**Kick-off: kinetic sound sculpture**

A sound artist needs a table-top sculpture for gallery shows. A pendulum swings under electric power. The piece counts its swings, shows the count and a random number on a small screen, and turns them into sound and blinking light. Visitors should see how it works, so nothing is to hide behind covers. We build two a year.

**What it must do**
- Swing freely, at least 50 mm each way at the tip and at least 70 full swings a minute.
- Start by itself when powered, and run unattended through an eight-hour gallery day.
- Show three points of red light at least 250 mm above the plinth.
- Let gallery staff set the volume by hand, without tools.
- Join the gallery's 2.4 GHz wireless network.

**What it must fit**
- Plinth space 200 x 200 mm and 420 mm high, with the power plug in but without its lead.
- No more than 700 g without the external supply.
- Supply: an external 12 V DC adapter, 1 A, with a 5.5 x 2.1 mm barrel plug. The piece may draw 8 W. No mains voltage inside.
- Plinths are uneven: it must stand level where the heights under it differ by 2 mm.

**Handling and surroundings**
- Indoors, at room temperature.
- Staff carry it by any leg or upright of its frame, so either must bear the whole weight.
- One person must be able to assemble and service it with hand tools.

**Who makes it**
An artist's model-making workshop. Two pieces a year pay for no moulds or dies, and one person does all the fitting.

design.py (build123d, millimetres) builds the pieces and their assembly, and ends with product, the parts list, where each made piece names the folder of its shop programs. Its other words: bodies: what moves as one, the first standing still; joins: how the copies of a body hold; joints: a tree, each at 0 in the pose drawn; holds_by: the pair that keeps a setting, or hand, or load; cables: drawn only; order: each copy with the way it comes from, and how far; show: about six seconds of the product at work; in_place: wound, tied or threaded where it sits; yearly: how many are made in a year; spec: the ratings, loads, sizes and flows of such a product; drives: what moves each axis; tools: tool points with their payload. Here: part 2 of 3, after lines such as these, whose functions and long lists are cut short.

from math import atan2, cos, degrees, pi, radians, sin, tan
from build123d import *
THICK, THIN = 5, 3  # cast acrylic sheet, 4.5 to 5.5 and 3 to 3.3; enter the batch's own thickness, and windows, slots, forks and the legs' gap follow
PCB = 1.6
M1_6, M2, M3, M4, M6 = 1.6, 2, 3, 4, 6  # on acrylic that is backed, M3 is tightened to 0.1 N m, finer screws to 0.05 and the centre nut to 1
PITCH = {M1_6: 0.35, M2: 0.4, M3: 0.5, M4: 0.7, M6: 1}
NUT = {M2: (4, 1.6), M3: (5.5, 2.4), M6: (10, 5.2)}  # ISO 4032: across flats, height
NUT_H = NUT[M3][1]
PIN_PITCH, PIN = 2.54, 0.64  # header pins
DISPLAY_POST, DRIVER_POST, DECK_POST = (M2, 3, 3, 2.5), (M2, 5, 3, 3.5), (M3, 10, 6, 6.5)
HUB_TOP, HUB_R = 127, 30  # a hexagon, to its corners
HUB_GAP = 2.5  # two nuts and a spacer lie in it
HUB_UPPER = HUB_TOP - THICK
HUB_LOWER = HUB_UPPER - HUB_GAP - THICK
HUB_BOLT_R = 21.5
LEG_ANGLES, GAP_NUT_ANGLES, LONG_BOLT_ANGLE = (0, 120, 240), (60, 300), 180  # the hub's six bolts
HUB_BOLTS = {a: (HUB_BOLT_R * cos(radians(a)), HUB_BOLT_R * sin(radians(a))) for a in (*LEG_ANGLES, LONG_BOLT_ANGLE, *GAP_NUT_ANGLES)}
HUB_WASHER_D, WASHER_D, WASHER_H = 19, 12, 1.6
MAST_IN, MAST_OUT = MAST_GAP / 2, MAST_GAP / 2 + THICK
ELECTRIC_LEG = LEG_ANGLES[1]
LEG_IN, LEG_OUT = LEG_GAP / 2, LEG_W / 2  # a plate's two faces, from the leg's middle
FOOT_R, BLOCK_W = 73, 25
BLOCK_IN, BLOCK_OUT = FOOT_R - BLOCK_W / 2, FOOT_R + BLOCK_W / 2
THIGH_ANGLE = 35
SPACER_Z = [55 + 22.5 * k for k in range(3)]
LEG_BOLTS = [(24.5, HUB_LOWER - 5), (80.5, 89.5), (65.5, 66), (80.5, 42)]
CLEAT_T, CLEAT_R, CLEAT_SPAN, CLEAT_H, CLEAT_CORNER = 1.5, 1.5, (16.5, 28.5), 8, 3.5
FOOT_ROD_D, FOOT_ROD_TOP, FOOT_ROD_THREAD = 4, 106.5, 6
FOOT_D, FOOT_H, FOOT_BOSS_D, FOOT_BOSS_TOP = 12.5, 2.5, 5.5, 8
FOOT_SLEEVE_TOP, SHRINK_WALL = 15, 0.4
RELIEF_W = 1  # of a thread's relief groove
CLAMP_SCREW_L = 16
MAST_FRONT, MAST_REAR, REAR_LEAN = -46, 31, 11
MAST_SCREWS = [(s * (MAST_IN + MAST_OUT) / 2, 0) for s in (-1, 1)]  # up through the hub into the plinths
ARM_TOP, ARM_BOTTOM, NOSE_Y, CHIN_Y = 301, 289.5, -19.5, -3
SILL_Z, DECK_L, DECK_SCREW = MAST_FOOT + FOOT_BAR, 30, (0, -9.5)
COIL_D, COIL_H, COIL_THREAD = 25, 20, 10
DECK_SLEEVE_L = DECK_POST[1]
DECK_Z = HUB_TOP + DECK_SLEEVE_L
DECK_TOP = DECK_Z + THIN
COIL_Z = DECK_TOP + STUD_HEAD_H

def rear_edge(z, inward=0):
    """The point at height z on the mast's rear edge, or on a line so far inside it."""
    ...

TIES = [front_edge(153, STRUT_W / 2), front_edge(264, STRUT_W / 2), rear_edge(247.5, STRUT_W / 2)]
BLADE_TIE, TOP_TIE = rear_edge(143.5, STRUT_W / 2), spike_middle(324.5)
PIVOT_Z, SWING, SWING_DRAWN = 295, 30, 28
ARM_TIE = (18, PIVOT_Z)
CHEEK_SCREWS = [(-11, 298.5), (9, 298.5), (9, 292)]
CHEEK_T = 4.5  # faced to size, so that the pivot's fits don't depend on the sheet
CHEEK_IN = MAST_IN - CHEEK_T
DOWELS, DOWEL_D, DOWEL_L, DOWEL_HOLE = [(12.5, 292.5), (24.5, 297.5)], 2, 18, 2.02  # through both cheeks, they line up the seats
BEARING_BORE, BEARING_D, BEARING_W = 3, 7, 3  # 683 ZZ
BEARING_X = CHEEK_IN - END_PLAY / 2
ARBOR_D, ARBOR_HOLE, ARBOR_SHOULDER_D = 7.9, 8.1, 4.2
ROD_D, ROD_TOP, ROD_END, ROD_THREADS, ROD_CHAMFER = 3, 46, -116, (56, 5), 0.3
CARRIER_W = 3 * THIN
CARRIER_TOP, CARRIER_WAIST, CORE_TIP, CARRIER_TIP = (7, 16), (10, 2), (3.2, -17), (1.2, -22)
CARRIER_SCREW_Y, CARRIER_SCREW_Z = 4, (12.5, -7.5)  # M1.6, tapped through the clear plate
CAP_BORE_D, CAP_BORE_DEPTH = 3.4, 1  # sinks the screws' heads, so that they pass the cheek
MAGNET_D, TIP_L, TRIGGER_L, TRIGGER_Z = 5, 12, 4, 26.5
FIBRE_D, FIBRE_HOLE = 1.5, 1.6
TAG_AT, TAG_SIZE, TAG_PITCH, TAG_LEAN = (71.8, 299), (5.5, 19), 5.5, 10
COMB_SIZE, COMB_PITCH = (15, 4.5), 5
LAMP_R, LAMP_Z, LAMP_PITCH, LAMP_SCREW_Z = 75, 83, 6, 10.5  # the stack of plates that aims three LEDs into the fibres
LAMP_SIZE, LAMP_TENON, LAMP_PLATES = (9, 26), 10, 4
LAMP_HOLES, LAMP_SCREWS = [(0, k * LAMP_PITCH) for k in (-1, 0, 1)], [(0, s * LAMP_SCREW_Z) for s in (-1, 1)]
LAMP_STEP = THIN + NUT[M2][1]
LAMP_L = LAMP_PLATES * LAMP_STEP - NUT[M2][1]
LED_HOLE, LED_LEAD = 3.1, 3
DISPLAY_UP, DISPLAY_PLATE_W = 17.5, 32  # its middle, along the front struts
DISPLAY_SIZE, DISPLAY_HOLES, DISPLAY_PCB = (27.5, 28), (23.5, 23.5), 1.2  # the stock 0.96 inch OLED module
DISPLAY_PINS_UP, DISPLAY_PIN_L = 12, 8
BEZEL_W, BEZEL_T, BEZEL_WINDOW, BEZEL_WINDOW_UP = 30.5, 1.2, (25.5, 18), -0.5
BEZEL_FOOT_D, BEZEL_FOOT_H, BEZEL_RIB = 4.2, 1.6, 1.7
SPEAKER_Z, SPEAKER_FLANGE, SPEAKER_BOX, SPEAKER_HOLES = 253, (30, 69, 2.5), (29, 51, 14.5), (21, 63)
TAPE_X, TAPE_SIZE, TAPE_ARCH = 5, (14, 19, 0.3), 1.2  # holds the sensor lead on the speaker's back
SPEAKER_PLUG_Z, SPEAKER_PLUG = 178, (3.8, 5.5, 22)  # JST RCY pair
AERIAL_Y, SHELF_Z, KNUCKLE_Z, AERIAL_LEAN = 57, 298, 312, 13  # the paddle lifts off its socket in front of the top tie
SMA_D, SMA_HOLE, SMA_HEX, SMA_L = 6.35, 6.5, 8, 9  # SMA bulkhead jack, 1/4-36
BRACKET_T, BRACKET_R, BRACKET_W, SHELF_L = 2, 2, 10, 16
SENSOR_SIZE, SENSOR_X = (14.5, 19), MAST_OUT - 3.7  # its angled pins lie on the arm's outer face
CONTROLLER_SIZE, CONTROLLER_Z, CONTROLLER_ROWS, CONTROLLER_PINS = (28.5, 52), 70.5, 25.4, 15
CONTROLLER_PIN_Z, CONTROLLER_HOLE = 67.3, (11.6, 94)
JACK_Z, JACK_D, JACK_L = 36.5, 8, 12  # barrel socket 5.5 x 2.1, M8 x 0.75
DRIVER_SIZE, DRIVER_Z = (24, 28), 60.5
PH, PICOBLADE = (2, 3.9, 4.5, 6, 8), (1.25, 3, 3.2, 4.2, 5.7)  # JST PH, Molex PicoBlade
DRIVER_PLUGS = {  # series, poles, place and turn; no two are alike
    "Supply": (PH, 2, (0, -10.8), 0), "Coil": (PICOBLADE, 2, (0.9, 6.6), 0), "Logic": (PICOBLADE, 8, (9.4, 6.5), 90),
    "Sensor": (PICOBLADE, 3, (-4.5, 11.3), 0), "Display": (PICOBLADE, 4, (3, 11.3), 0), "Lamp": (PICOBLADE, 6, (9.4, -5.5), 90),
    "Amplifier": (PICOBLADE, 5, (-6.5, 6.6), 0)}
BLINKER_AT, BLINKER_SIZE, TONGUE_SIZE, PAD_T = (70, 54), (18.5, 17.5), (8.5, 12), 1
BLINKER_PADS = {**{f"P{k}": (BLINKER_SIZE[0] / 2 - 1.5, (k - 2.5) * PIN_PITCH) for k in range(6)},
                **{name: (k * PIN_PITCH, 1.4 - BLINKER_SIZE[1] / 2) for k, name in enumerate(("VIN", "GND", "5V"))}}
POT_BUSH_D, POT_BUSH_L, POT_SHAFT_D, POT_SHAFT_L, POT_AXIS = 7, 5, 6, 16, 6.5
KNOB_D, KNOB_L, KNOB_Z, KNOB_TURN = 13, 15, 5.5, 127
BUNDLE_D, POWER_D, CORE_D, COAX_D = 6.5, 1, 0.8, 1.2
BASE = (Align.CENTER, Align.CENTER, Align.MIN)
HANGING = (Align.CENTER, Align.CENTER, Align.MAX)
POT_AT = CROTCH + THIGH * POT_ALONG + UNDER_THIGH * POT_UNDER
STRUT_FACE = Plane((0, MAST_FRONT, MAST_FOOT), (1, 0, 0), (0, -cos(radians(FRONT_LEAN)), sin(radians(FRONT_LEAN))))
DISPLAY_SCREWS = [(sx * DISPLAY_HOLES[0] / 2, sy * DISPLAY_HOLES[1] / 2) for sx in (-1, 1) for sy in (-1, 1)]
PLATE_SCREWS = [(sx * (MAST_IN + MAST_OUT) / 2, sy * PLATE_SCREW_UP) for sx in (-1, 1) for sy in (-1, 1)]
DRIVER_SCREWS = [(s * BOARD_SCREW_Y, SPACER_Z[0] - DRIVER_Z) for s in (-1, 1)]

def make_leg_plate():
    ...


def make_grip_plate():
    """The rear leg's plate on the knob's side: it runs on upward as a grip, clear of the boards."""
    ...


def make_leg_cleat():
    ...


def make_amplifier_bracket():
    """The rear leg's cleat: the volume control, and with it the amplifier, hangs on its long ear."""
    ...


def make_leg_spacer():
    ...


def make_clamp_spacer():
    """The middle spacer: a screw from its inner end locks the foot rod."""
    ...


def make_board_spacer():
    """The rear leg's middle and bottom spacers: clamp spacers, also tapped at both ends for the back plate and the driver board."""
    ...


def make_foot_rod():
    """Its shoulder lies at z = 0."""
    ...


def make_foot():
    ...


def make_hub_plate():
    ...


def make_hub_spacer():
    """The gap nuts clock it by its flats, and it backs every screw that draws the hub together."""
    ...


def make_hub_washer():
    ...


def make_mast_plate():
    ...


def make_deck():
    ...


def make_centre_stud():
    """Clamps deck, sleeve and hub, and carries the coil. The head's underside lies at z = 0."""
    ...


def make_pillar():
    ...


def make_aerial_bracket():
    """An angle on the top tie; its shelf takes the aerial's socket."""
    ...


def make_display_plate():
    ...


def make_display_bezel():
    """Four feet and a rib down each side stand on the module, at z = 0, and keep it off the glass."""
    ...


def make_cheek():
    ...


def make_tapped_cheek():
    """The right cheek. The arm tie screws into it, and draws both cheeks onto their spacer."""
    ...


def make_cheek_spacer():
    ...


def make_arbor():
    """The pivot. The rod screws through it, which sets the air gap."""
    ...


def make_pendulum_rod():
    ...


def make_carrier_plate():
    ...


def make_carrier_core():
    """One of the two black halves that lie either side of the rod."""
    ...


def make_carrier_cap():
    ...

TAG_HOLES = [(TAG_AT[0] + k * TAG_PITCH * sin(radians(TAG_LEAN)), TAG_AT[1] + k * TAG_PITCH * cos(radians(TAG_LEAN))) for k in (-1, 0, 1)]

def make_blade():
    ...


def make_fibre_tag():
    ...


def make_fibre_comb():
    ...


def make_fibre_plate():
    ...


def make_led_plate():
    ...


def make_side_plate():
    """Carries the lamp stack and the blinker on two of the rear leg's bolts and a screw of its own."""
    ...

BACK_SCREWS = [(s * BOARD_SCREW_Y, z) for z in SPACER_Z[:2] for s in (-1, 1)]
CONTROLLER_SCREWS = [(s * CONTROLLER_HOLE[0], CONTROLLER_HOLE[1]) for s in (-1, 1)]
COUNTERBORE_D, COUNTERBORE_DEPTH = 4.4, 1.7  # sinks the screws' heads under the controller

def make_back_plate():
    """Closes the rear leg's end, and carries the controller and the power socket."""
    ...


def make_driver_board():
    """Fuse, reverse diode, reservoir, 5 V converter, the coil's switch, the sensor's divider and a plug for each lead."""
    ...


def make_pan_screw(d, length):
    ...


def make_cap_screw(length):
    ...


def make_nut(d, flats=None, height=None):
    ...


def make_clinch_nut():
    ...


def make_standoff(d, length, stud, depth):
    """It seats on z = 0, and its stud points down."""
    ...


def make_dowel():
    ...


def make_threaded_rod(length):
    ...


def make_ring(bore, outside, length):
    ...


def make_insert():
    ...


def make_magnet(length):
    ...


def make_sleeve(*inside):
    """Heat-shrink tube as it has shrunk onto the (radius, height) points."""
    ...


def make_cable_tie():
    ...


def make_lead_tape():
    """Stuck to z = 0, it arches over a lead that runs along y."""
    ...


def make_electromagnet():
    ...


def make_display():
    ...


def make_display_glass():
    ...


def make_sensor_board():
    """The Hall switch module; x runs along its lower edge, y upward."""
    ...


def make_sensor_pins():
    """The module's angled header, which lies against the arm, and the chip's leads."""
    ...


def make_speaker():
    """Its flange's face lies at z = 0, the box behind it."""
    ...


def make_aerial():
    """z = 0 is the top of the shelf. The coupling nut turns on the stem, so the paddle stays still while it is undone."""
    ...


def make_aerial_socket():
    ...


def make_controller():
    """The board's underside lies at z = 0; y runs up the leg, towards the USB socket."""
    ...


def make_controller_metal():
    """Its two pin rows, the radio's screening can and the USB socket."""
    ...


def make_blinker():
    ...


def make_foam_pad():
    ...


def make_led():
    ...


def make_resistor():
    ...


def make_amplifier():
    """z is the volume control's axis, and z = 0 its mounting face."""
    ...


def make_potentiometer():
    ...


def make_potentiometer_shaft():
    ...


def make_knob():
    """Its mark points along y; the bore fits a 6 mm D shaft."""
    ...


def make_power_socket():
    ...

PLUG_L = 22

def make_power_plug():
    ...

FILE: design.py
def make_connector(series, poles):
    """A header with its keyed plug in it."""
    pitch, ends, width, header, height = series
    span = (poles - 1) * pitch
    with BuildPart() as connector:
        Box(span + ends, width, header, align=BASE)
        Box(span + 0.7 * ends, 0.7 * width, height, align=BASE)
        with Locations((0, width / 2, header)):  # key
            Box(span, 0.8, 0.7 * header, align=HANGING, mode=Mode.SUBTRACT)
    return connector.part


def make_speaker_connector():
    """A keyed plug and socket in the lead, one in the other."""
    t, w, length = SPEAKER_PLUG
    with BuildPart() as connector:
        Box(t, w, length / 2, align=BASE)
        Box(t - 1, w - 0.6, length)
    return connector.part


# ---------------------------------------------------------------- Places

TO_X, FROM_X, TO_Y, FROM_Y, DOWN = Rot(0, 90, 0), Rot(0, -90, 0), Rot(-90, 0, 0), Rot(90, 0, 0), Rot(180, 0, 0)  # where a piece's z points
SIDEWAYS = Plane.YZ.location  # a plate whose outline is drawn as (y, height)
LEGS = [Rot(0, 0, a) for a in LEG_ANGLES]
REAR = Rot(0, 0, ELECTRIC_LEG)
PENDULUM = Pos(0, 0, PIVOT_Z) * Rot(-SWING_DRAWN, 0, 0)
DISPLAY = STRUT_FACE.location * Pos(0, DISPLAY_UP)
MODULE = DISPLAY * Pos(0, 0, THIN + DISPLAY_POST[1])
SPEAKER = Pos(0, *rear_edge(SPEAKER_Z)) * Rot(-REAR_LEAN, 0, 0) * Plane((0, 0, 0), (-1, 0, 0), (0, 1, 0)).location
TAPE = SPEAKER * Pos(-TAPE_X, 0, SPEAKER_BOX[2])
SPEAKER_LINK = Pos(MAST_IN - SPEAKER_PLUG[0] / 2, *rear_edge(SPEAKER_PLUG_Z, 3)) * Rot(-REAR_LEAN, 0, 0)
SENSOR = Pos(SENSOR_X, 0, ARM_TOP) * SIDEWAYS
BACK = REAR * Pos(BLOCK_OUT, 0, 0) * SIDEWAYS
CONTROLLER = BACK * Pos(0, CONTROLLER_Z, THIN)
JACK = BACK * Pos(0, JACK_Z, THIN)
DRIVER = REAR * Plane((BLOCK_IN - DRIVER_POST[1], 0, DRIVER_Z), (0, -1, 0), (-1, 0, 0)).location
PLUGS = {name: DRIVER * Pos(*place, PCB) * Rot(0, 0, turn) for name, (_, _, place, turn) in DRIVER_PLUGS.items()}
SIDE = REAR * Pos(0, -LEG_OUT, 0) * FROM_Y
BLINKER = SIDE * Pos(*BLINKER_AT, THIN + PAD_T)
LAMP = REAR * Pos(LAMP_R, -LEG_OUT - THIN - LAMP_SIZE[0] / 2, LAMP_Z) * SIDEWAYS  # z = 0 at the stack's outer face
AMPLIFIER = REAR * Pos(POT_AT.X, LEG_IN - CLEAT_T, POT_AT.Y) * Rot(0, THIGH_ANGLE, 0) * Plane((0, 0, 0), (-1, 0, 0), (0, 1, 0)).location
KNOB = AMPLIFIER * Rot(0, 0, KNOB_TURN)
RESISTORS = [LAMP * Pos(-PIN_PITCH / 2, y, 1.33 + LED_LEAD) * Rot(-25, 0, 0) * Pos(0, -2.45, 0) * TO_Y for _, y in LAMP_HOLES]  # bent clear of the next LED


def station(at, along, across):
    return Plane(at, Vector(across) - Vector(along).normalized() * Vector(across).dot(Vector(along).normalized()), along).location


COMBS = [station((15.5, 28.5, 113), (0.33, -0.22, 1), (0, 1, 0.3)), station((20, 30.5, 158), (0, 0.16, 1), (0, 1, 0)),
         station((21.5, 35.5, 185), (0.12, 0.24, 1), (0, 1, 0)), station((27, 44.5, 215), (0.15, 0.34, 1), (0, 1, 0)),
         station((29, 59, 254), (-0.1, 0.37, 1), (0, 1, 0)), station((19.5, 70, 284), (-0.6, 0.2, 0.7), (0.3, 1, 0.4))]
BUNDLES = [REAR * station((54, -1, 110.5), (-0.6, 0, 0.8), (0.8, 0, 0.6)), station((4, 39.5, 139), (0.55, -0.1, 0.85), (0, 1, 0))]


def spot(place, *local):
    return tuple((place * Pos(*local)).position)


def heading(place, *local):
    return tuple(((place * Pos(*local)).position - place.position).normalized())


FIBRES = {"Front": -1, "Middle": 0, "Rear": 1}  # the front one starts at the lowest LED and ends lowest in the tag


def make_fibre(k):
    """A light fibre: straight in the lamp stack, in each comb and in the tag, and set to its bends in hot water, so that it lies unstrained."""
    straights = [(spot(LAMP, 0, k * LAMP_PITCH, -4.3), spot(LAMP, 0, k * LAMP_PITCH, -LAMP_L - 0.5)),
                 *[(spot(comb, k * COMB_PITCH, 0, -THIN / 2), spot(comb, k * COMB_PITCH, 0, THIN / 2)) for comb in COMBS],
                 ((-MAST_OUT + 0.5, *TAG_HOLES[k + 1]), (-MAST_OUT - 2 * THIN, *TAG_HOLES[k + 1]))]
    with BuildPart() as fibre:
        with BuildLine() as path:
            lines = [Line(*ends) for ends in straights]
            for before, after in zip(lines, lines[1:]):
                reach = 0.37 * (after @ 0 - before @ 1).length
                Bezier(before @ 1, before @ 1 + before % 1 * reach, after @ 0 - after % 0 * reach, after @ 0)
        with BuildSketch(Plane(lines[0] @ 0, z_dir=lines[0] % 0)):
            Circle(FIBRE_D / 2)
        sweep(path=path.wire())
    return fibre.part


def across_mast(x, point, turn):
    return Pos(x, *point) * turn


def across_leg(leg, y, point, turn):
    return leg * Pos(point[0], y, point[1]) * turn


if __name__ == "__main__":
    leg_plate, hub_plate, mast_plate, leg_cleat, core = make_leg_plate(), make_hub_plate(), make_mast_plate(), make_leg_cleat(), make_carrier_core()
    leg_spacer, clamp_spacer, board_spacer, foot_rod, foot = make_leg_spacer(), make_clamp_spacer(), make_board_spacer(), make_foot_rod(), make_foot()
    dowel, comb, fibre_plate, led, resistor, cable_tie = make_dowel(), make_fibre_comb(), make_fibre_plate(), make_led(), make_resistor(), make_cable_tie()
    nut_m2, nut_m3, clinch_nut, display_post, driver_post = make_nut(M2), make_nut(M3), make_clinch_nut(), make_standoff(*DISPLAY_POST), make_standoff(*DRIVER_POST)
    connectors = {name: make_connector(*plug[:2]) for name, plug in DRIVER_PLUGS.items()}
    pan = {size: make_pan_screw(*size) for size in ((M1_6, 6), (M1_6, 8), (M2, 4), (M2, 6), (M2, 8), (M2, 20), (M3, 8), (M3, 12), (M3, 16), (M3, 30))}
    cap = {length: make_cap_screw(length) for length in (4, 6, 8, CLAMP_SCREW_L, 20)}
    tie, insert = make_threaded_rod(38), make_insert()
    inner_ring, outer_ring = make_ring(BEARING_BORE, 4.3, BEARING_W), make_ring(4.5, BEARING_D, BEARING_W)
    foot_sleeve = make_sleeve((FOOT_BOSS_D / 2, FOOT_H), (FOOT_BOSS_D / 2, FOOT_BOSS_TOP), (FOOT_ROD_D / 2, FOOT_BOSS_TOP + 0.8), (FOOT_ROD_D / 2, FOOT_SLEEVE_TOP))
    tip_sleeve = make_sleeve((MAGNET_D / 2, -3.5), (MAGNET_D / 2, -1.2), (3.2, 0), (3.2, NUT_H), (ROD_D / 2, NUT_H + 2), (ROD_D / 2, 6.5))
    leg_bolts = [(leg, p) for leg in LEGS for p in LEG_BOLTS if (leg, p) != (REAR, LEG_BOLTS[3])]  # the power socket takes that bolt's room
    hub_bolts = {a: Rot(0, 0, a) * Pos(HUB_BOLT_R, 0, 0) for a in HUB_BOLTS}
    sides, flats = ((-1, FROM_X), (1, TO_X)), Rot(0, 0, 30)
    assembly = Compound(children=[
        *[Pos(0, 0, z) * hub_plate for z in (HUB_LOWER, HUB_UPPER)],  # Hub plate
        Pos(0, 0, HUB_UPPER - HUB_GAP) * make_hub_spacer(),  # Hub spacer-1
        *[leg * Pos(0, y, 0) * FROM_Y * leg_plate for leg in LEGS[::2] for y in (LEG_OUT, -LEG_IN)],  # Leg plate
        REAR * Pos(0, -LEG_IN, 0) * FROM_Y * leg_plate,  # Leg plate-5
        REAR * Pos(0, LEG_OUT, 0) * FROM_Y * make_grip_plate(),  # Grip plate-1
        *[leg * Pos(FOOT_R, 0, z - THICK / 2) * leg_spacer for leg in LEGS[::2] for z in SPACER_Z[::2]],  # Leg spacer
        REAR * Pos(FOOT_R, 0, SPACER_Z[2] - THICK / 2) * leg_spacer,  # Leg spacer-5
        *[REAR * Pos(FOOT_R, 0, z - THICK / 2) * board_spacer for z in SPACER_Z[:2]],  # Board spacer
        *[leg * Pos(FOOT_R, 0, SPACER_Z[1] - THICK / 2) * clamp_spacer for leg in LEGS[::2]],  # Clamp spacer
        *[leg * leg_cleat for leg in LEGS[::2]],  # Leg cleat
        REAR * make_amplifier_bracket(),  # Amplifier bracket-1
        *[hub_bolts[a] * Pos(0, 0, HUB_LOWER - CLEAT_T) * DOWN * clinch_nut for a in LEG_ANGLES],  # Cleat nut
        *[across_leg(leg, LEG_OUT, p, TO_Y) * pan[M3, 30] for leg, p in leg_bolts],  # Leg bolt
        *[across_leg(leg, -LEG_OUT - THIN * (leg == REAR and p != LEG_BOLTS[0]), p, FROM_Y) * nut_m3 for leg, p in leg_bolts],  # Leg nut
        *[leg * Pos(FOOT_R, 0, FOOT_BOSS_TOP) * foot_rod for leg in LEGS],  # Foot rod
        *[leg * Pos(FOOT_R, 0, 0) * foot for leg in LEGS],  # Foot
        *[leg * Pos(FOOT_R, 0, 0) * foot_sleeve for leg in LEGS],  # Foot sleeve
        *[leg * Pos(FOOT_R - FOOT_ROD_D / 2 - CLAMP_SCREW_L, 0, SPACER_Z[1]) * FROM_X * cap[CLAMP_SCREW_L] for leg in LEGS],  # Clamp screw
        *[hub_bolts[a] * Pos(0, 0, HUB_TOP) * pan[M3, 16] for a in LEG_ANGLES],  # Hub top bolt
        hub_bolts[LONG_BOLT_ANGLE] * Pos(0, 0, HUB_LOWER) * DOWN * pan[M3, 30],  # Hub long bolt-1
        hub_bolts[LONG_BOLT_ANGLE] * Pos(0, 0, HUB_TOP) * flats * nut_m3,  # Hub nut-1
        *[hub_bolts[a] * Pos(0, 0, HUB_LOWER) * DOWN * pan[M3, 12] for a in GAP_NUT_ANGLES],  # Hub short bolt
        *[hub_bolts[a] * Pos(0, 0, HUB_UPPER - HUB_GAP) * flats * nut_m3 for a in GAP_NUT_ANGLES],  # Gap nut
        Pos(0, 0, HUB_LOWER - THIN) * make_hub_washer(),  # Hub washer-1
        Pos(0, 0, HUB_LOWER - THIN - WASHER_H) * make_ring(6.4, WASHER_D, WASHER_H),  # Centre washer-1
        Pos(0, 0, HUB_LOWER - THIN - WASHER_H) * DOWN * make_nut(M6),  # Centre nut-1
        *[Pos(x, 0, 0) * SIDEWAYS * mast_plate for x in (-MAST_OUT, MAST_IN)],  # Mast plate
        *[Pos(*p, HUB_LOWER) * DOWN * cap[20] for p in MAST_SCREWS],  # Mast screw
        Pos(0, 0, HUB_TOP) * make_ring(6.4, 12, DECK_SLEEVE_L),  # Deck sleeve-1
        Pos(*DECK_SCREW, HUB_TOP) * make_standoff(*DECK_POST),  # Deck post-1
        Pos(0, 0, DECK_Z) * make_deck(),  # Deck-1
        Pos(*DECK_SCREW, DECK_TOP) * pan[M3, 8],  # Deck screw-1
        Pos(0, 0, DECK_TOP) * make_centre_stud(),  # Centre stud-1
        Pos(0, 0, COIL_Z) * make_electromagnet(),  # Electromagnet-1
        *[across_mast(MAST_OUT + THIN, p, TO_X) * tie for p in TIES],  # Mast tie
        across_mast(MAST_OUT + THIN, BLADE_TIE, TO_X) * make_threaded_rod(40),  # Blade tie-1
        across_mast(MAST_OUT, ARM_TIE, TO_X) * make_threaded_rod(35),  # Arm tie-1
        *[across_mast(s * (MAST_IN - NUT_H), p, turn) * nut_m3 for s, turn in sides for p in (*TIES, BLADE_TIE)],  # Inner nut
        *[across_mast(s * MAST_OUT, p, turn) * nut_m3 for s, turn in sides for p in TIES],  # Outer nut
        *[across_mast(x, BLADE_TIE, turn) * nut_m3 for x, turn in ((-MAST_OUT - THIN, FROM_X), (MAST_OUT, TO_X))],  # Outer nut
        across_mast(-MAST_OUT, ARM_TIE, FROM_X) * nut_m3,  # Outer nut
        across_mast(BRACKET_T - MAST_IN, TOP_TIE, TO_X) * make_pillar(),  # Pillar-1
        across_mast(MAST_OUT, TOP_TIE, TO_X) * pan[M3, 12],  # Pillar screw-1
        across_mast(-MAST_OUT - THIN, TOP_TIE, FROM_X) * pan[M3, 16],  # Blade screw-1
        Pos(-MAST_IN, 0, 0) * SIDEWAYS * make_cheek(),  # Cheek-1
        Pos(MAST_IN, 0, 0) * Rot(0, 0, 180) * SIDEWAYS * make_tapped_cheek(),  # Tapped cheek-1
        across_mast(-CHEEK_IN, ARM_TIE, TO_X) * make_cheek_spacer(),  # Cheek spacer-1
        *[across_mast(-DOWEL_L / 2, p, TO_X) * dowel for p in DOWELS],  # Dowel
        *[across_mast(x, p, turn) * cap[8] for x, p, turn in ((-MAST_OUT, CHEEK_SCREWS[0], FROM_X), *[(MAST_OUT, p, TO_X) for p in CHEEK_SCREWS[:2]])],  # Cheek cap screw
        *[across_mast(x, p, turn) * pan[M2, 8] for x, p, turn in (*[(-MAST_OUT, p, FROM_X) for p in CHEEK_SCREWS[1:]], (MAST_OUT, CHEEK_SCREWS[2], TO_X))],  # Cheek pan screw
        *[Pos(s * BEARING_X, 0, PIVOT_Z) * turn * outer_ring for s, turn in sides],  # Bearing outer ring
        *[Pos(s * BEARING_X, 0, PIVOT_Z) * turn * inner_ring for s, turn in sides],  # Bearing inner ring
        PENDULUM * SIDEWAYS * make_arbor(),  # Arbor-1
        PENDULUM * make_pendulum_rod(),  # Pendulum rod-1
        PENDULUM * Pos(THIN / 2, 0, 0) * SIDEWAYS * make_carrier_plate(),  # Carrier plate-1
        *[PENDULUM * Rot(0, 0, a) * Pos(-THIN / 2, 0, 0) * SIDEWAYS * core for a in (0, 180)],  # Carrier core
        PENDULUM * Rot(0, 0, 180) * Pos(THIN / 2, 0, 0) * SIDEWAYS * make_carrier_cap(),  # Carrier cap-1
        *[PENDULUM * Pos(CAP_BORE_DEPTH - CARRIER_W / 2, s * CARRIER_SCREW_Y, CARRIER_SCREW_Z[0]) * FROM_X * pan[M1_6, 8] for s in (-1, 1)],  # Cap screw
        *[PENDULUM * Pos(-THIN / 2, s * CARRIER_SCREW_Y, CARRIER_SCREW_Z[1]) * FROM_X * pan[M1_6, 6] for s in (-1, 1)],  # Core screw
        *[PENDULUM * Pos(0, 0, z) * flats * nut_m3 for z in (CARRIER_TOP[1], TRIGGER_Z - NUT_H, TRIGGER_Z, ROD_END)],  # Rod nut
        PENDULUM * Pos(NUT[M3][0] / 2, 0, TRIGGER_Z) * TO_X * make_magnet(TRIGGER_L),  # Sensor magnet-1
        PENDULUM * Pos(0, 0, ROD_END - TIP_L) * make_magnet(TIP_L),  # Tip magnet-1
        PENDULUM * Pos(0, 0, ROD_END) * tip_sleeve,  # Tip sleeve-1
        SENSOR * make_sensor_board(),  # Sensor board-1
        SENSOR * make_sensor_pins(),  # Sensor pins-1
        DISPLAY * make_display_plate(),  # Display plate-1
        *[DISPLAY * Pos(*p, THIN) * pan[M2, 8] for p in PLATE_SCREWS],  # Plate screw
        *[DISPLAY * Pos(*p, THIN) * display_post for p in DISPLAY_SCREWS],  # Display post
        MODULE * make_display(),  # Display-1
        MODULE * Pos(0, 0, DISPLAY_PCB) * make_display_glass(),  # Display glass-1
        MODULE * Pos(0, 0, DISPLAY_PCB) * make_display_bezel(),  # Display bezel-1
        *[MODULE * Pos(*p, DISPLAY_PCB + BEZEL_FOOT_H + BEZEL_T) * cap[6] for p in DISPLAY_SCREWS],  # Display screw
        SPEAKER * make_speaker(),  # Speaker-1
        TAPE * make_lead_tape(),  # Lead tape-1
        SPEAKER_LINK * make_speaker_connector(),  # Speaker connector-1
        Pos(-MAST_IN, 0, 0) * SIDEWAYS * make_aerial_bracket(),  # Aerial bracket-1
        Pos(0, AERIAL_Y, SHELF_Z) * make_aerial_socket(),  # Aerial socket-1
        Pos(0, AERIAL_Y, SHELF_Z + BRACKET_T) * make_nut(SMA_D, SMA_HEX, 1.8),  # Aerial nut-1
        Pos(0, AERIAL_Y, SHELF_Z + BRACKET_T) * make_aerial(),  # Aerial-1
        Pos(-MAST_OUT - THIN, 0, 0) * SIDEWAYS * make_blade(),  # Blade-1
        Pos(-MAST_OUT - 2 * THIN, *TAG_AT) * SIDEWAYS * Rot(0, 0, -TAG_LEAN) * make_fibre_tag(),  # Fibre tag-1
        *[place * Pos(0, 0, -THIN / 2) * comb for place in COMBS],  # Fibre comb
        make_fibre(FIBRES["Front"]),  # Front fibre-1
        make_fibre(FIBRES["Middle"]),  # Middle fibre-1
        make_fibre(FIBRES["Rear"]),  # Rear fibre-1
        SIDE * make_side_plate(),  # Side plate-1
        SIDE * Pos(*LEG_BOLTS[3], THIN) * pan[M3, 12],  # Side screw-1
        across_leg(REAR, -LEG_IN, LEG_BOLTS[3], TO_Y) * flats * nut_m3,  # Side nut-1
        LAMP * Pos(0, 0, -THIN) * make_led_plate(),  # LED plate-1
        *[LAMP * Pos(0, 0, -THIN - k * LAMP_STEP) * fibre_plate for k in range(1, LAMP_PLATES)],  # Fibre plate
        *[LAMP * Pos(0, s * LAMP_SCREW_Z, 0) * pan[M2, 20] for s in (-1, 1)],  # Lamp screw
        *[LAMP * Pos(0, s * LAMP_SCREW_Z, -(k + 1) * LAMP_STEP) * nut_m2 for k in range(LAMP_PLATES) for s in (-1, 1)],  # Lamp nut
        *[LAMP * Pos(0, k * LAMP_PITCH, 1) * DOWN * led for k in (-1, 0, 1)],  # LED
        *[place * resistor for place in RESISTORS],  # Resistor
        BLINKER * Pos(0, 0, -PAD_T) * make_foam_pad(),  # Foam pad-1
        BLINKER * make_blinker(),  # Blinker-1
        BACK * make_back_plate(),  # Back plate-1
        *[BACK * Pos(*p, THIN - COUNTERBORE_DEPTH) * pan[M2, 6] for p in BACK_SCREWS],  # Back screw
        *[BACK * Pos(*p, THIN) * insert for p in CONTROLLER_SCREWS],  # Insert
        CONTROLLER * make_controller(),  # Controller-1
        CONTROLLER * make_controller_metal(),  # Controller pins-1
        *[BACK * Pos(*p, THIN + PCB) * pan[M2, 4] for p in CONTROLLER_SCREWS],  # Controller screw
        JACK * make_power_socket(),  # Power socket-1
        JACK * Pos(0, 0, -THIN) * DOWN * flats * make_nut(JACK_D, 10, 2),  # Socket nut-1
        JACK * Pos(0, 0, 2) * make_power_plug(),  # Power plug-1
        DRIVER * make_driver_board(),  # Driver board-1
        *[DRIVER * Pos(*p, -DRIVER_POST[1]) * driver_post for p in DRIVER_SCREWS],  # Driver post
        *[DRIVER * Pos(*p, PCB) * cap[4] for p in DRIVER_SCREWS],  # Driver screw
        PLUGS["Supply"] * connectors["Supply"],  # Supply connector-1
        PLUGS["Coil"] * connectors["Coil"],  # Coil connector-1
        PLUGS["Logic"] * connectors["Logic"],  # Logic connector-1
        PLUGS["Sensor"] * connectors["Sensor"],  # Sensor connector-1
        PLUGS["Display"] * connectors["Display"],  # Display connector-1
        PLUGS["Lamp"] * connectors["Lamp"],  # Lamp connector-1
        PLUGS["Amplifier"] * connectors["Amplifier"],  # Amplifier connector-1
        AMPLIFIER * make_amplifier(),  # Amplifier-1
        AMPLIFIER * make_potentiometer(),  # Potentiometer-1
        AMPLIFIER * Pos(0, 0, CLEAT_T) * make_nut(POT_BUSH_D, 10, 2),  # Potentiometer nut-1
        KNOB * make_potentiometer_shaft(),  # Potentiometer shaft-1
        KNOB * Pos(0, 0, KNOB_Z) * make_knob(),  # Knob-1
        *[place * cable_tie for place in BUNDLES],  # Cable tie
    ])


# ---------------------------------------------------------------- Product

def made(folder, finish, material="acrylic", **more):
    return {"folder": folder, "material": material, "finish": finish, **more}


def bought(name, finish, material=None, grams=None, **more):
    return {"bought": name, "finish": finish, **({"material": material, "grams": grams} if material else {}), **more}


def thread(male, d, start, end, pitch=None):
    return {"male": male, "d": d, "pitch": pitch or PITCH[d], "from": list(start), "to": list(end)}


def along_z(male, d, start, end, pitch=None):
    return [thread(male, d, (0, 0, start), (0, 0, end), pitch)]


def copies(name, *numbers):
    return [f"{name}-{n}" for n in numbers]


def put(names, way=(0, 0, 1), travel=40, **more):
    return {"put": [names] if isinstance(names, str) else names, "from": list(way), "travel": travel, **more}


def first(*names):
    return {"put": list(names)}


def course(stations):
    """Points, or (point, direction) pairs, as pairs; at a plain point the way heads between its neighbours."""
    points = [Vector(s[0] if len(s) == 2 else s) for s in stations]
    ways = [Vector(s[1]) if len(s) == 2 else (points[k] - points[k - 1]).normalized() + (points[k + 1] - points[k]).normalized() for k, s in enumerate(stations)]
    return [(point, way.normalized()) for point, way in zip(points, ways)]


def lead(d, *stations, finish="black rubber"):
    return {"d": d, "finish": finish, "through": [["frame", list(p), [round(v, 3) for v in w]] for p, w in course(stations)]}


def loom(d, starts, run, ends):
    """Cores that leave their own terminals, lie round each other along the run, and part again. An end may be a list of stations."""
    cores, across, rings = len(starts), (1, 0, 0), []
    for point, way in course([starts[0], *run])[1:]:
        rings.append(station(point, way, across))
        across = heading(rings[-1], 1, 0, 0)
    radius = 0.53 * d / sin(pi / cores)
    return [lead(d, start, *[at(ring * Rot(0, 0, 360 * k / cores), (-radius, 0, 0), UP) for ring in rings], *(end if isinstance(end, list) else [end]))
            for k, (start, end) in enumerate(zip(starts, ends))]


def standoff(name, finish, material, grams, d, length, stud, depth):
    return bought(f"male-female hexagon standoff M{d} x {length} + {stud}, {NUT[d][0]} across flats, {name}", finish, material, grams,
                  threads=along_z(True, d, 0, -stud) + along_z(False, d, length, length - depth))


def at(place, point, way):
    return spot(place, *point), heading(place, *way)


BLACK, CLEAR_LOOK = "gloss black plastic", "clear"
UP, DN, PX, NX = (0, 0, 1), (0, 0, -1), (1, 0, 0), (-1, 0, 0)
OLED, HALL = "OLED display module 0.96 inch, 128 x 64, I2C, holes 23.5 x 23.5, 5 V 0.1 W", "Hall switch module A3144, 3 pins, 5 V 0.05 W"
ESP32 = "ESP32 controller board, 30 pins, U.FL, 5 V 1 W"
AMP = "PAM8403 amplifier module 5 V 3 W with 50k volume potentiometer"
PIN_ROW = ["5V", "GND", 13, 12, 14, 27, 26, 25]  # the controller's pins on the knob's side, from the top
LOGIC_PINS = [13, "5V", "GND", 12, 26, 27, 25, 14]  # the same, by the poles of their plug
SMA = "SMA bulkhead jack with nut, on a U.FL lead"


def rear(r, y, z, *way):
    """A cable's station in the rear leg's coordinates."""
    return at(REAR, (r, y, z), way) if way else spot(REAR, r, y, z)


def tied(k, x, y, way=1):
    return at(BUNDLES[k], (x, y, 0), (0, 0, way))


def poles(name):
    """Where each core leaves a plug on the driver board, from pole 1."""
    (pitch, *_, height), count = DRIVER_PLUGS[name][:2]
    return [at(PLUGS[name], ((k - (count - 1) / 2) * pitch, 0, height), UP) for k in range(count)]


def on_pin(name):
    """A core soldered to the outer end of a controller pin."""
    height = CONTROLLER_PIN_Z - CONTROLLER_Z + (CONTROLLER_PINS // 2 - PIN_ROW.index(name)) * PIN_PITCH
    return at(CONTROLLER, (CONTROLLER_ROWS / 2, height, PCB + 1.2), (1, 0, -0.6))


def on_blinker(name, way=-1):
    return at(BLINKER, (*BLINKER_PADS[name], PCB), (0, 0, way))


def on_amplifier(x, z, side):
    """A core in one of the amplifier's holes, from its parts' side (-1) or its solder side (1); it heads into the board."""
    return at(AMPLIFIER, (x, POT_AXIS + PCB * (side > 0), z), (0, -side, 0))


def on_link(s, end, way):
    return at(SPEAKER_LINK, (0, s * PIN_PITCH / 2, end * SPEAKER_PLUG[2] / 2), (0, 0, way))


def behind_strut(x, z, gap):
    return (x, *rear_edge(z, -gap))

def leg_steps(k):
    """Lays a leg up on the plate that takes the bolts' heads."""
    out, back, inward = heading(LEGS[k], 0, 1, 0), heading(LEGS[k], 0, -1, 0), heading(LEGS[k], -1, 0, 0)
    bolts, channel = ((1, 2, 3, 4), (5, 6, 7), (8, 9, 10, 11))[k], ("Leg cleat-1", "Amplifier bracket-1", "Leg cleat-2")[k]
    spacers = (["Clamp spacer-1", *copies("Leg spacer", 1, 2)], ["Leg spacer-5", *copies("Board spacer", 1, 2)], ["Clamp spacer-2", *copies("Leg spacer", 3, 4)])[k]
    steps = [first("Grip plate-1" if LEGS[k] == REAR else f"Leg plate-{k + 1}"), put(copies("Leg bolt", *bolts), out), put(spacers, back),
             {"group": f"cleat {k + 1}", "steps": [first(channel), put(f"Cleat nut-{k + 1}", DN)]}, put(f"@cleat {k + 1}", back)]
    if LEGS[k] == REAR:
        steps += [{"group": "side", "steps": [first("Leg plate-5"), put("Side plate-1", back), put("Side screw-1", back), put("Side nut-1", out)]}, put("@side", back)]
    else:
        steps += [put(f"Leg plate-{k + 2}", back)]
    return steps + [put(copies("Leg nut", *bolts), back),
                    {"group": f"foot {k + 1}", "steps": [first(f"Foot-{k + 1}"), put(f"Foot rod-{k + 1}"), put(f"Foot sleeve-{k + 1}", UP, 110)]},
                    put(f"@foot {k + 1}", DN, 110), put(f"Clamp screw-{k + 1}", inward, 14)]


ROD_UP, ROD_DOWN = heading(PENDULUM, 0, 0, 1), heading(PENDULUM, 0, 0, -1)
DISPLAY_OUT, SPEAKER_BACK = heading(DISPLAY, 0, 0, 1), heading(SPEAKER, 0, 0, 1)
REAR_OUT, REAR_IN, REAR_LEFT, REAR_RIGHT = (heading(REAR, *v) for v in (PX, NX, (0, 1, 0), (0, -1, 0)))

product = {
    "name": "Kinetic sound sculpture",
    "yearly": 2,
    "pieces": {
        "Hub plate": made("hub_plate", BLACK, threads=[thread(False, M3, (*DECK_SCREW, 0), (*DECK_SCREW, THICK))]),
        "Hub spacer": made("hub_spacer", BLACK),
        "Leg plate": made("leg_plate", BLACK),
        "Grip plate": made("grip_plate", BLACK),
        "Leg cleat": made("leg_cleat", "black anodised aluminium", "aluminium 5052-H32"),
        "Leg spacer": made("leg_spacer", CLEAR_LOOK),
        "Board spacer": made("board_spacer", CLEAR_LOOK),
        "Clamp spacer": made("clamp_spacer", CLEAR_LOOK),
        "Foot rod": made("foot_rod", "brass", "brass C360", threads=along_z(True, M3, -FOOT_ROD_THREAD, -RELIEF_W)),
        "Foot": made("foot", "stainless steel", "stainless steel 303", threads=along_z(False, M3, 0, FOOT_BOSS_TOP)),
        "Hub washer": made("hub_washer", BLACK),
        "Mast plate": made("mast_plate", BLACK),
        "Deck": made("deck", CLEAR_LOOK),
        "Centre stud": made("centre_stud", "stainless steel", "stainless steel 303"),
        "Pillar": made("pillar", "brass", "brass C360"),
        "Cheek": made("cheek", CLEAR_LOOK, threads=[thread(False, M2, (*p, 0), (*p, CHEEK_T)) for p in CHEEK_SCREWS]),
        "Tapped cheek": made("tapped_cheek", CLEAR_LOOK,
                             threads=[thread(False, d, (-y, z, 0), (-y, z, CHEEK_T)) for d, points in ((M2, CHEEK_SCREWS), (M3, [ARM_TIE])) for y, z in points]),
        "Cheek spacer": made("cheek_spacer", "brass", "brass C360"),
        "Arbor": made("arbor", "brass", "brass C360", threads=[thread(False, M3, (0, -ARBOR_D / 2, 0), (0, ARBOR_D / 2, 0))]),
        "Pendulum rod": made("pendulum_rod", "brass", "brass C260",
                             threads=along_z(True, M3, ROD_TOP, ROD_TOP - ROD_THREADS[0]) + along_z(True, M3, ROD_END, ROD_END + ROD_THREADS[1])),
        "Carrier plate": made("carrier_plate", CLEAR_LOOK),
        "Carrier core": made("carrier_core", BLACK),
        "Carrier cap": made("carrier_cap", CLEAR_LOOK),
        "Display plate": made("display_plate", BLACK),
        "Display bezel": made("display_bezel", "black plastic", "PETG"),
        "Aerial bracket": made("aerial_bracket", "black anodised aluminium", "aluminium 5052-H32"),
        "Blade": made("blade", CLEAR_LOOK),
        "Fibre tag": made("fibre_tag", BLACK),
        "Fibre comb": made("fibre_comb", CLEAR_LOOK),
        "Side plate": made("side_plate", CLEAR_LOOK),
        "LED plate": made("led_plate", CLEAR_LOOK),
        "Fibre plate": made("fibre_plate", CLEAR_LOOK),
        "Back plate": made("back_plate", CLEAR_LOOK),
        "Amplifier bracket": made("amplifier_bracket", "black anodised aluminium", "aluminium 5052-H32"),
        "Driver board": made("driver_board", "black plastic", "FR4"),
        **{name: bought("ISO4032 M3", "brass") for name in ("Leg nut", "Gap nut", "Hub nut", "Inner nut", "Outer nut", "Side nut")},
        **{name: bought(size, "brass") for name, size in {
            "Leg bolt": "ISO7045 M3x30", "Hub top bolt": "ISO7045 M3x16", "Hub long bolt": "ISO7045 M3x30", "Hub short bolt": "ISO7045 M3x12",
            "Centre washer": "ISO7089 M6", "Centre nut": "ISO4032 M6", "Mast tie": "ROD M3x38", "Blade tie": "ROD M3x40", "Arm tie": "ROD M3x35",
            "Pillar screw": "ISO7045 M3x12", "Blade screw": "ISO7045 M3x16", "Cheek pan screw": "ISO7045 M2x8", "Cap screw": "ISO7045 M1.6x8",
            "Core screw": "ISO7045 M1.6x6", "Side screw": "ISO7045 M3x12", "Lamp nut": "ISO4032 M2", "Insert": "INSERT M2x3", "Cleat nut": "CLINCH M3"}.items()},
        **{name: bought(size, "stainless steel") for name, size in {
            "Clamp screw": "ISO4762 M2x16", "Cheek cap screw": "ISO4762 M2x8", "Display screw": "ISO4762 M2x6", "Lamp screw": "ISO7045 M2x20",
            "Mast screw": "ISO4762 M2x20", "Driver screw": "ISO4762 M2x4", "Back screw": "ISO7045 M2x6", "Controller screw": "ISO7045 M2x4",
            "Plate screw": "ISO7045 M2x8", "Deck screw": "ISO7045 M3x8", "Dowel": "ISO2338 2x18"}.items()},
        "Rod nut": bought("ISO4032 M3", "zinc steel"),
        "Bearing outer ring": bought("BEARING 683", "steel"),
        "Bearing inner ring": bought("BEARING 683", "steel"),
        "Sensor magnet": bought("MAGNET 5x4", "nickel"),
        "Tip magnet": bought("MAGNET 5x12", "nickel"),
        "Foot sleeve": bought("heat-shrink tube 6.4, glue lined, 13 long", "black rubber", "rubber", 0.1),
        "Tip sleeve": bought("heat-shrink tube 6.4, glue lined, 10 long", "black rubber", "rubber", 0.1),
        "Display post": standoff("brass", "nickel", "brass", 0.35, *DISPLAY_POST),
        "Driver post": standoff("brass", "brass", "brass", 0.58, *DRIVER_POST),
        "Deck post": standoff("nylon", "black plastic", "pa6", 0.3, *DECK_POST),
        "Deck sleeve": bought("round spacer M6 x 10, bore 6.4, outside 12, nylon", "black plastic", "pa6", 0.9),
        "Cable tie": bought("cable tie 2.5 x 100, nylon, 80 N", "black plastic", "pa66", 0.3, flexible=True),
        **{f"{name} fibre": bought(f"PMMA light fibre 1.5 mm, cut to length, {name.lower()} run", CLEAR_LOOK, "acrylic", 0.6, flexible=True) for name in FIBRES},
        "Foam pad": bought("double-sided foam tape 14 x 14 x 1", "black foam", "foam", 0.05),
        "Lead tape": bought("cloth tape 19 wide", "dark grey fabric", "fabric", 0.1),
        "Electromagnet": bought("holding electromagnet P25/20, 12 V 4 W", "nickel", "steel", 55, threads=along_z(False, M4, 0, COIL_THREAD)),
        "Sensor board": bought(HALL, "black plastic", "FR4", 1.1),
        "Sensor pins": bought(HALL, "tin", "brass", 0.2),
        "Display": bought(OLED, "#1c3c6e plastic", "FR4", 2.3),
        "Display glass": bought(OLED, "#141c38 plastic", "glass", 1.6),
        "Speaker": bought("boxed loudspeaker 70 x 30, 8 ohm 3 W", "matt black plastic", "abs", 24),
        "Aerial": bought("flat 2.4 GHz aerial with knuckle and swivel coupling nut, SMA", BLACK, "abs", 7, threads=along_z(False, SMA_D, 2.5, 8, 0.706)),
        "Aerial socket": bought(SMA, "gold", "brass", 2.5, threads=along_z(True, SMA_D, 0, SMA_L, 0.706)),
        "Aerial nut": bought("SMA panel nut 1/4-36", "gold", "brass", 0.4, threads=along_z(False, SMA_D, 0, 1.8, 0.706)),
        "LED": bought("LED 3 mm, red, 2 V 20 mA", "#e02a20 plastic", "epoxy", 0.1),
        "Resistor": bought("resistor 220 ohm, 0.125 W", "#4a86c8 paint", "ceramic", 0.1),
        "Blinker": bought("ATtiny85 board with USB tongue, 5 V 0.2 W", "#15181c plastic", "FR4", 2),
        "Controller": bought(ESP32, "black plastic", "FR4", 6),
        "Controller pins": bought(ESP32, "tin", "brass", 3.5),
        "Power socket": bought("DC barrel socket, panel 5.5 x 2.1, M8, 12 V 2 A", "nickel", "brass", 3, threads=along_z(True, JACK_D, 0, 3 - JACK_L, 0.75)),
        "Socket nut": bought("thin panel nut M8x0.75, hexagon 10, 2 thick, brass", "nickel", "brass", 0.6, threads=along_z(False, JACK_D, 0, 2, 0.75)),
        "Power plug": bought("DC plug 5.5 x 2.1 on the lead of a 12 V 1 A plug-in power supply", "black plastic", "pvc", 4),
        "Supply connector": bought("JST PH header and plug, 2 poles, 2 A, on the supply lead", "black plastic", "pa66", 0.2),
        **{f"{name} connector": bought(f"Molex PicoBlade header and plug, {count} poles, 1 A", "black plastic", "pa66", 0.2)
           for name, (series, count, *_) in DRIVER_PLUGS.items() if series == PICOBLADE},
        "Speaker connector": bought("JST RCY plug and socket, in line, 2 poles, 3 A", "black plastic", "pa66", 0.5),
        "Amplifier": bought(AMP, "#1d5a3c plastic", "FR4", 2.5),
        "Potentiometer": bought(AMP, "#3f8c8c plastic", "pbt", 4, threads=along_z(True, POT_BUSH_D, 0, POT_BUSH_L, 0.75)),
        "Potentiometer shaft": bought(AMP, "aluminium", "aluminium", 1.1),
        "Potentiometer nut": bought("thin panel nut M7x0.75, hexagon 10, 2 thick, brass", "nickel", "brass", 0.7, threads=along_z(False, POT_BUSH_D, 0, 2, 0.75)),
        "Knob": bought("control knob for shaft 6 mm D, 13 x 15, black", "black plastic", "abs", 1.7),
    },
    "bodies": {
        "frame": [],
        "pendulum": ["Arbor-1", "Pendulum rod-1", "Carrier plate-1", "Carrier cap-1", "Sensor magnet-1", "Tip magnet-1", "Tip sleeve-1", *copies("Rod nut", 1, 2, 3, 4),
                     *[c for name in ("Carrier core", "Cap screw", "Core screw", "Bearing inner ring") for c in copies(name, 1, 2)]],
        "knob": ["Potentiometer shaft-1", "Knob-1"],
    },
    "joints": [
        {"name": "swing", "type": "hinge", "on": "frame", "moves": "pendulum", "at": [0, 0, PIVOT_Z], "axis": [1, 0, 0], "range": [SWING_DRAWN - SWING, SWING_DRAWN + SWING]},
        {"name": "volume", "type": "hinge", "on": "frame", "moves": "knob", "at": spot(AMPLIFIER, 0, 0, 0), "axis": heading(AMPLIFIER, 0, 0, -1), "range": [-20, 280],
         "holds_by": ["Potentiometer shaft-1", "Potentiometer-1"]},
    ],
    # The ratings are those of a kick, in which the coil's current reaches a quarter of its full value: 0.09 N at most on an arm of 128 mm
    # It reaches only some 8 degrees either side of plumb, so it holds no angle: timed kicks build up a free swing of 0.7 s,
    #   the time that the magnet keeps the Hall switch on gives the speed at plumb, and so the swing, at every pass;
    #   a kick lasts 1 ms, begins 2 degrees past plumb, and is left out from 27 degrees, or when a reading is missing;
    #   at rest the coil's steel core holds the magnet, and a full pulse that frees it would throw the rod against the speaker. So a start is
    #   chopped at 20 kHz, 250 ms a try and 5 s apart, its duty rising from 20 to at most 40 % in steps of 2, until the Hall switch opens.
    "drives": [{"joint": "swing", "by": ["Electromagnet-1", "Tip magnet-1"], "rated": 0.006, "peak": 0.011, "speed": 270, "brake": False}],
    "tools": [{"on": "Tip magnet-1", "at": spot(PENDULUM, 0, 0, ROD_END - TIP_L), "payload_kg": 0}],
    # Magnets, sensor, tag and lamp plates take clear epoxy; speaker, its connector and the LEDs hot-melt, which can be cut free.
    # The fibres take a drop of neutral-cure silicone in combs and tag, and only plug into the lamp stack, so they leave with the mast.
    # No solvent cement comes near: it would craze the fibres and the cut edges.
    "joins": [
        *[[f"Foot sleeve-{k}", f"Foot-{k}", "glue"] for k in (1, 2, 3)],
        *[[f"Bearing inner ring-{k}", "Arbor-1", "glue"] for k in (1, 2)],  # cured before any acrylic comes near
        *[[f"Insert-{k}", "Back plate-1", "press"] for k in (1, 2)],  # knurled, and sunk in hot
        ["Tip magnet-1", "Rod nut-4", "glue"], ["Tip sleeve-1", "Tip magnet-1", "glue"], ["Sensor magnet-1", "Rod nut-3", "glue"],
        ["Sensor board-1", "Mast plate-2", "glue"], ["Sensor pins-1", "Mast plate-2", "glue"], ["Speaker-1", "Mast plate-1", "glue"], ["Speaker-1", "Mast plate-2", "glue"],
        ["Fibre tag-1", "Blade-1", "glue"], ["LED plate-1", "Side plate-1", "glue"], ["Fibre plate-3", "Side plate-1", "glue"],
        *[[f"LED-{k}", "LED plate-1", "glue"] for k in (1, 2, 3)],
        *[[f"Resistor-{k}", f"LED-{k}", "solder"] for k in (1, 2, 3)],
        ["Sensor pins-1", "Sensor board-1", "solder"], ["Controller pins-1", "Controller-1", "solder"],
        *[[f"Fibre comb-{k + 1}", f"{name} fibre-1", "glue"] for k in range(len(COMBS)) for name in FIBRES],
        *[[f"{name} fibre-1", "Fibre tag-1", "glue"] for name in FIBRES],
        ["Lead tape-1", "Speaker-1", "glue"], ["Speaker connector-1", "Mast plate-2", "glue"],
        ["Cleat nut-1", "Leg cleat-1", "press"], ["Cleat nut-2", "Amplifier bracket-1", "press"], ["Cleat nut-3", "Leg cleat-2", "press"],
        ["Foam pad-1", "Side plate-1", "glue"], ["Blinker-1", "Foam pad-1", "glue"],
        *[[f"{name} connector-1", "Driver board-1", "solder"] for name in DRIVER_PLUGS],
        # Sprung contacts hold the plug, and a D spring the knob; both pull off by hand
        ["Power plug-1", "Power socket-1", "press"], ["Knob-1", "Potentiometer shaft-1", "press"],
    ],
    # Supply rails
    #   12 V, 1 A: plug-in supply, power socket, supply plug J1 of the driver board (0.75 A resettable fuse, reverse diode, 330 uF)
    #   5 V, 1 A: the driver board's step-down converter; its copper feeds the plugs of controller, sensor, display, lamps and amplifier
    # Each unit has its lead soldered on at the bench, one core to a pad, and plugs into the driver board; no plug fits another's header
    #   J2, coil, 36 ohm, 0.33 A in pulses: MOSFET with flyback diode; its gate is GPIO 12, and a pull-down shuts it off when the watchdog resets
    #   J3, controller: GPIO 13, 5 V, ground, GPIO 12, 26, 27, 25, 14
    #   J4, Hall switch: ground, 5 V, output; a pull-up and a divider of 10k and 18k bring this to GPIO 27 at 3.0 to 3.2 V
    #   J5, display: ground, 5 V, I2C clock (GPIO 25) and data (GPIO 14); the module pulls these up to its own 3.3 V
    #   J6, lamps: three LED returns; ground and 5 V to the blinker's power holes; GPIO 13 to its P2. Its P0, P1 and P4 feed the LEDs, 14 mA through 220 ohm
    #   J7, amplifier: 5 V, ground, left, signal ground, right (both from the DAC, GPIO 26); its output reaches the speaker, 8 ohm, by a plug in the lead
    #   Aerial: U.FL on the controller, coaxial lead
    # There is no brake and no stop button: pulling the plug cuts the coil, and the pendulum coasts to rest.
    "cables": [
        lead(3, at(JACK, (0, 0, 2 + PLUG_L), UP), rear(129, 1, 29), rear(141, 4, 13), rear(135, 20, 2.5), rear(112, 42, 1.5, -0.7, 0.7, 0)),  # power lead
        *[lead(POWER_D, pole, rear(41, s, 45, 0, 0, -1), rear(46, s, 40, 1, 0, 0), rear(60, s * 1.5, 41), rear(FOOT_R - 1, s * 3.3, 38),
               rear(BLOCK_OUT + THIN - JACK_L + 1.5, s * 3.25, JACK_Z, 1, 0, 0)) for pole, s in zip(poles("Supply"), (1, -1))],  # 12 V
        *loom(POWER_D, poles("Coil"), [
            rear(42.5, 0.5, 74, 0, 0, 1), rear(46.5, 0.8, 82.5), rear(54, 1, 90), rear(57, 1, 101), tied(0, 0.5, 1.9), rear(44, -1, 119), rear(34, -5, 127),
            ((-3, 24, 138), (0.3, -0.7, 0.65)), ((0, 18, COIL_Z + 2.5), (0.1, -1, 0.5))],
            [((s * POWER_D / 2, COIL_D / 2, COIL_Z + 4), (0, -1, 0.1)) for s in (-1, 1)]),  # coil
        *loom(CORE_D, poles("Logic"), [
            rear(41.5, -13.5, 76, 0, -0.2, 1), rear(48.5, -14.3, 85), rear(53, -15, 96), rear(62, -16.5, 99.5), rear(76, -17, 99), rear(87, -17.5, 94),
            at(CONTROLLER, (-12, 17, PCB + 4), (1, -0.6, 0.3)), at(CONTROLLER, (-2, 10, PCB + 4), (1, -0.5, 0))],
            [on_pin(name) for name in LOGIC_PINS]),  # controller
        *loom(CORE_D, poles("Sensor"), [
            rear(42.5, 4.3, 78, 0.3, 0, 1), rear(51.5, 3.8, 87), rear(55, 1.5, 101), tied(0, -1.6, 1), rear(44, -6, 122), tied(1, 1.6, 0.9), behind_strut(11, 165, 2.5),
            behind_strut(11.5, 202, 3), behind_strut(8.5, 213, 10), behind_strut(6, 224, 16.5),
            at(TAPE, (0, -12, TAPE_ARCH), (0, 1, 0)), at(TAPE, (0, 12, TAPE_ARCH), (0, 1, 0)), behind_strut(5, 275, 16),
            (5, 70, 284.5), (6.5, 60, 290), (7.5, 48, 298), (8.5, 38, 304), (10.5, 26, 307), ((10, 10, 305), (0, -1, 0))],
            [at(SENSOR, (k * PIN_PITCH, PIN_PITCH + PIN / 2, -CORE_D / 2), (-1, -0.5, 0.1)) for k in (-1, 0, 1)]),  # sensor
        *loom(CORE_D, poles("Display"), [
            rear(42.5, -3, 78, 0.3, 0, 1), rear(52, -3, 87), rear(57, -2.5, 101), tied(0, 1.5, -0.6), rear(43, -1, 121), rear(28, -2.5, 130.5), ((-8, 8, 131.5), (0, -1, 0)),
            ((-8, -6, 131.5), (0, -1, 0)), (-5.5, -16, 136), (-1, -18, 150), at(MODULE, (0, DISPLAY_PINS_UP - 1, -DISPLAY_PIN_L - 8), (0, 0.5, 1))],
            [at(MODULE, ((k - 1.5) * PIN_PITCH, DISPLAY_PINS_UP, -DISPLAY_PIN_L), UP) for k in range(4)]),  # display
        *loom(CORE_D, poles("Lamp"), [rear(42.5, -15.5, 50.5, 0.2, -0.8, -0.5), rear(50, -20, 45), rear(61, -23, 42.5, 1, 0, 0)], [
            *[[rear(82 + k, -19, 48, 0.3, 0.2, 1), rear(83 + k, -17, 68 + 2 * k, 0, 0, 1), at(LAMP, (PIN_PITCH / 2, k * LAMP_PITCH, 1 + LED_LEAD), (0, 1, -1))] for k in (-1, 0, 1)],
            on_blinker("GND"), on_blinker("5V"), [rear(76, -24, 48), on_blinker("P2")]]),  # LED returns and blinker
        *[lead(CORE_D, on_blinker(name, 1), rear(80.5 + k, -23 - 1.5 * k, 63 + k, 0.1, 0, 1), at(RESISTORS[k], (0, 0, -2.7), (1.2 * bool(k), 0, 1)))
          for k, name in enumerate(("P4", "P1", "P0"))],  # LED feeds
        *loom(CORE_D, poles("Amplifier"), [rear(41, 5, 73, -0.1, -0.2, 1), rear(40, 1.5, 80, 0.1, -0.3, 1)],
              [on_amplifier(-21, -1.5 - 2 * k, -1) for k in range(5)]),  # amplifier
        *loom(CORE_D, [at(AMPLIFIER, (-21.5, POT_AXIS + PCB, -z), (0, 1, 0)) for z in (8, 10)], [
            rear(51, -3.5, 97), tied(0, -0.8, -1.9), rear(44, -8, 120), tied(1, -1.5, 1.3), (behind_strut(8, 158, -1), (0, 0.1, 1))],
            [on_link(s, -1, 1) for s in (-1, 1)]),  # amplifier to the speaker's plug
        *[lead(CORE_D, on_link(s, 1, 1), behind_strut(7, 208, 3 + 0.5 * s), at(SPEAKER, (-5, 2.5 - SPEAKER_FLANGE[1] / 2, 6 + 0.5 * s), (0, 1, 0))) for s in (-1, 1)],  # speaker
        lead(COAX_D, at(CONTROLLER, (-9.5, -22, PCB + 0.6), (0, 1, 0)), at(CONTROLLER, (-9.8, 8, PCB + 0.8), (0, 1, 0)), rear(92.5, -9.5, 90), rear(91.5, -12, 99), rear(83, -14, 103),
             rear(66, -14, 102), rear(52, -14, 107), rear(39.5, -15, 121), tied(1, 0, -1.4), behind_strut(8.5, 165, -8), behind_strut(8.5, 205, -7),
             behind_strut(5.5, 247.5, -2), behind_strut(2.5, 275, -2), ((0, AERIAL_Y, SHELF_Z - 8), UP), finish="grey rubber"),  # aerial
    ],
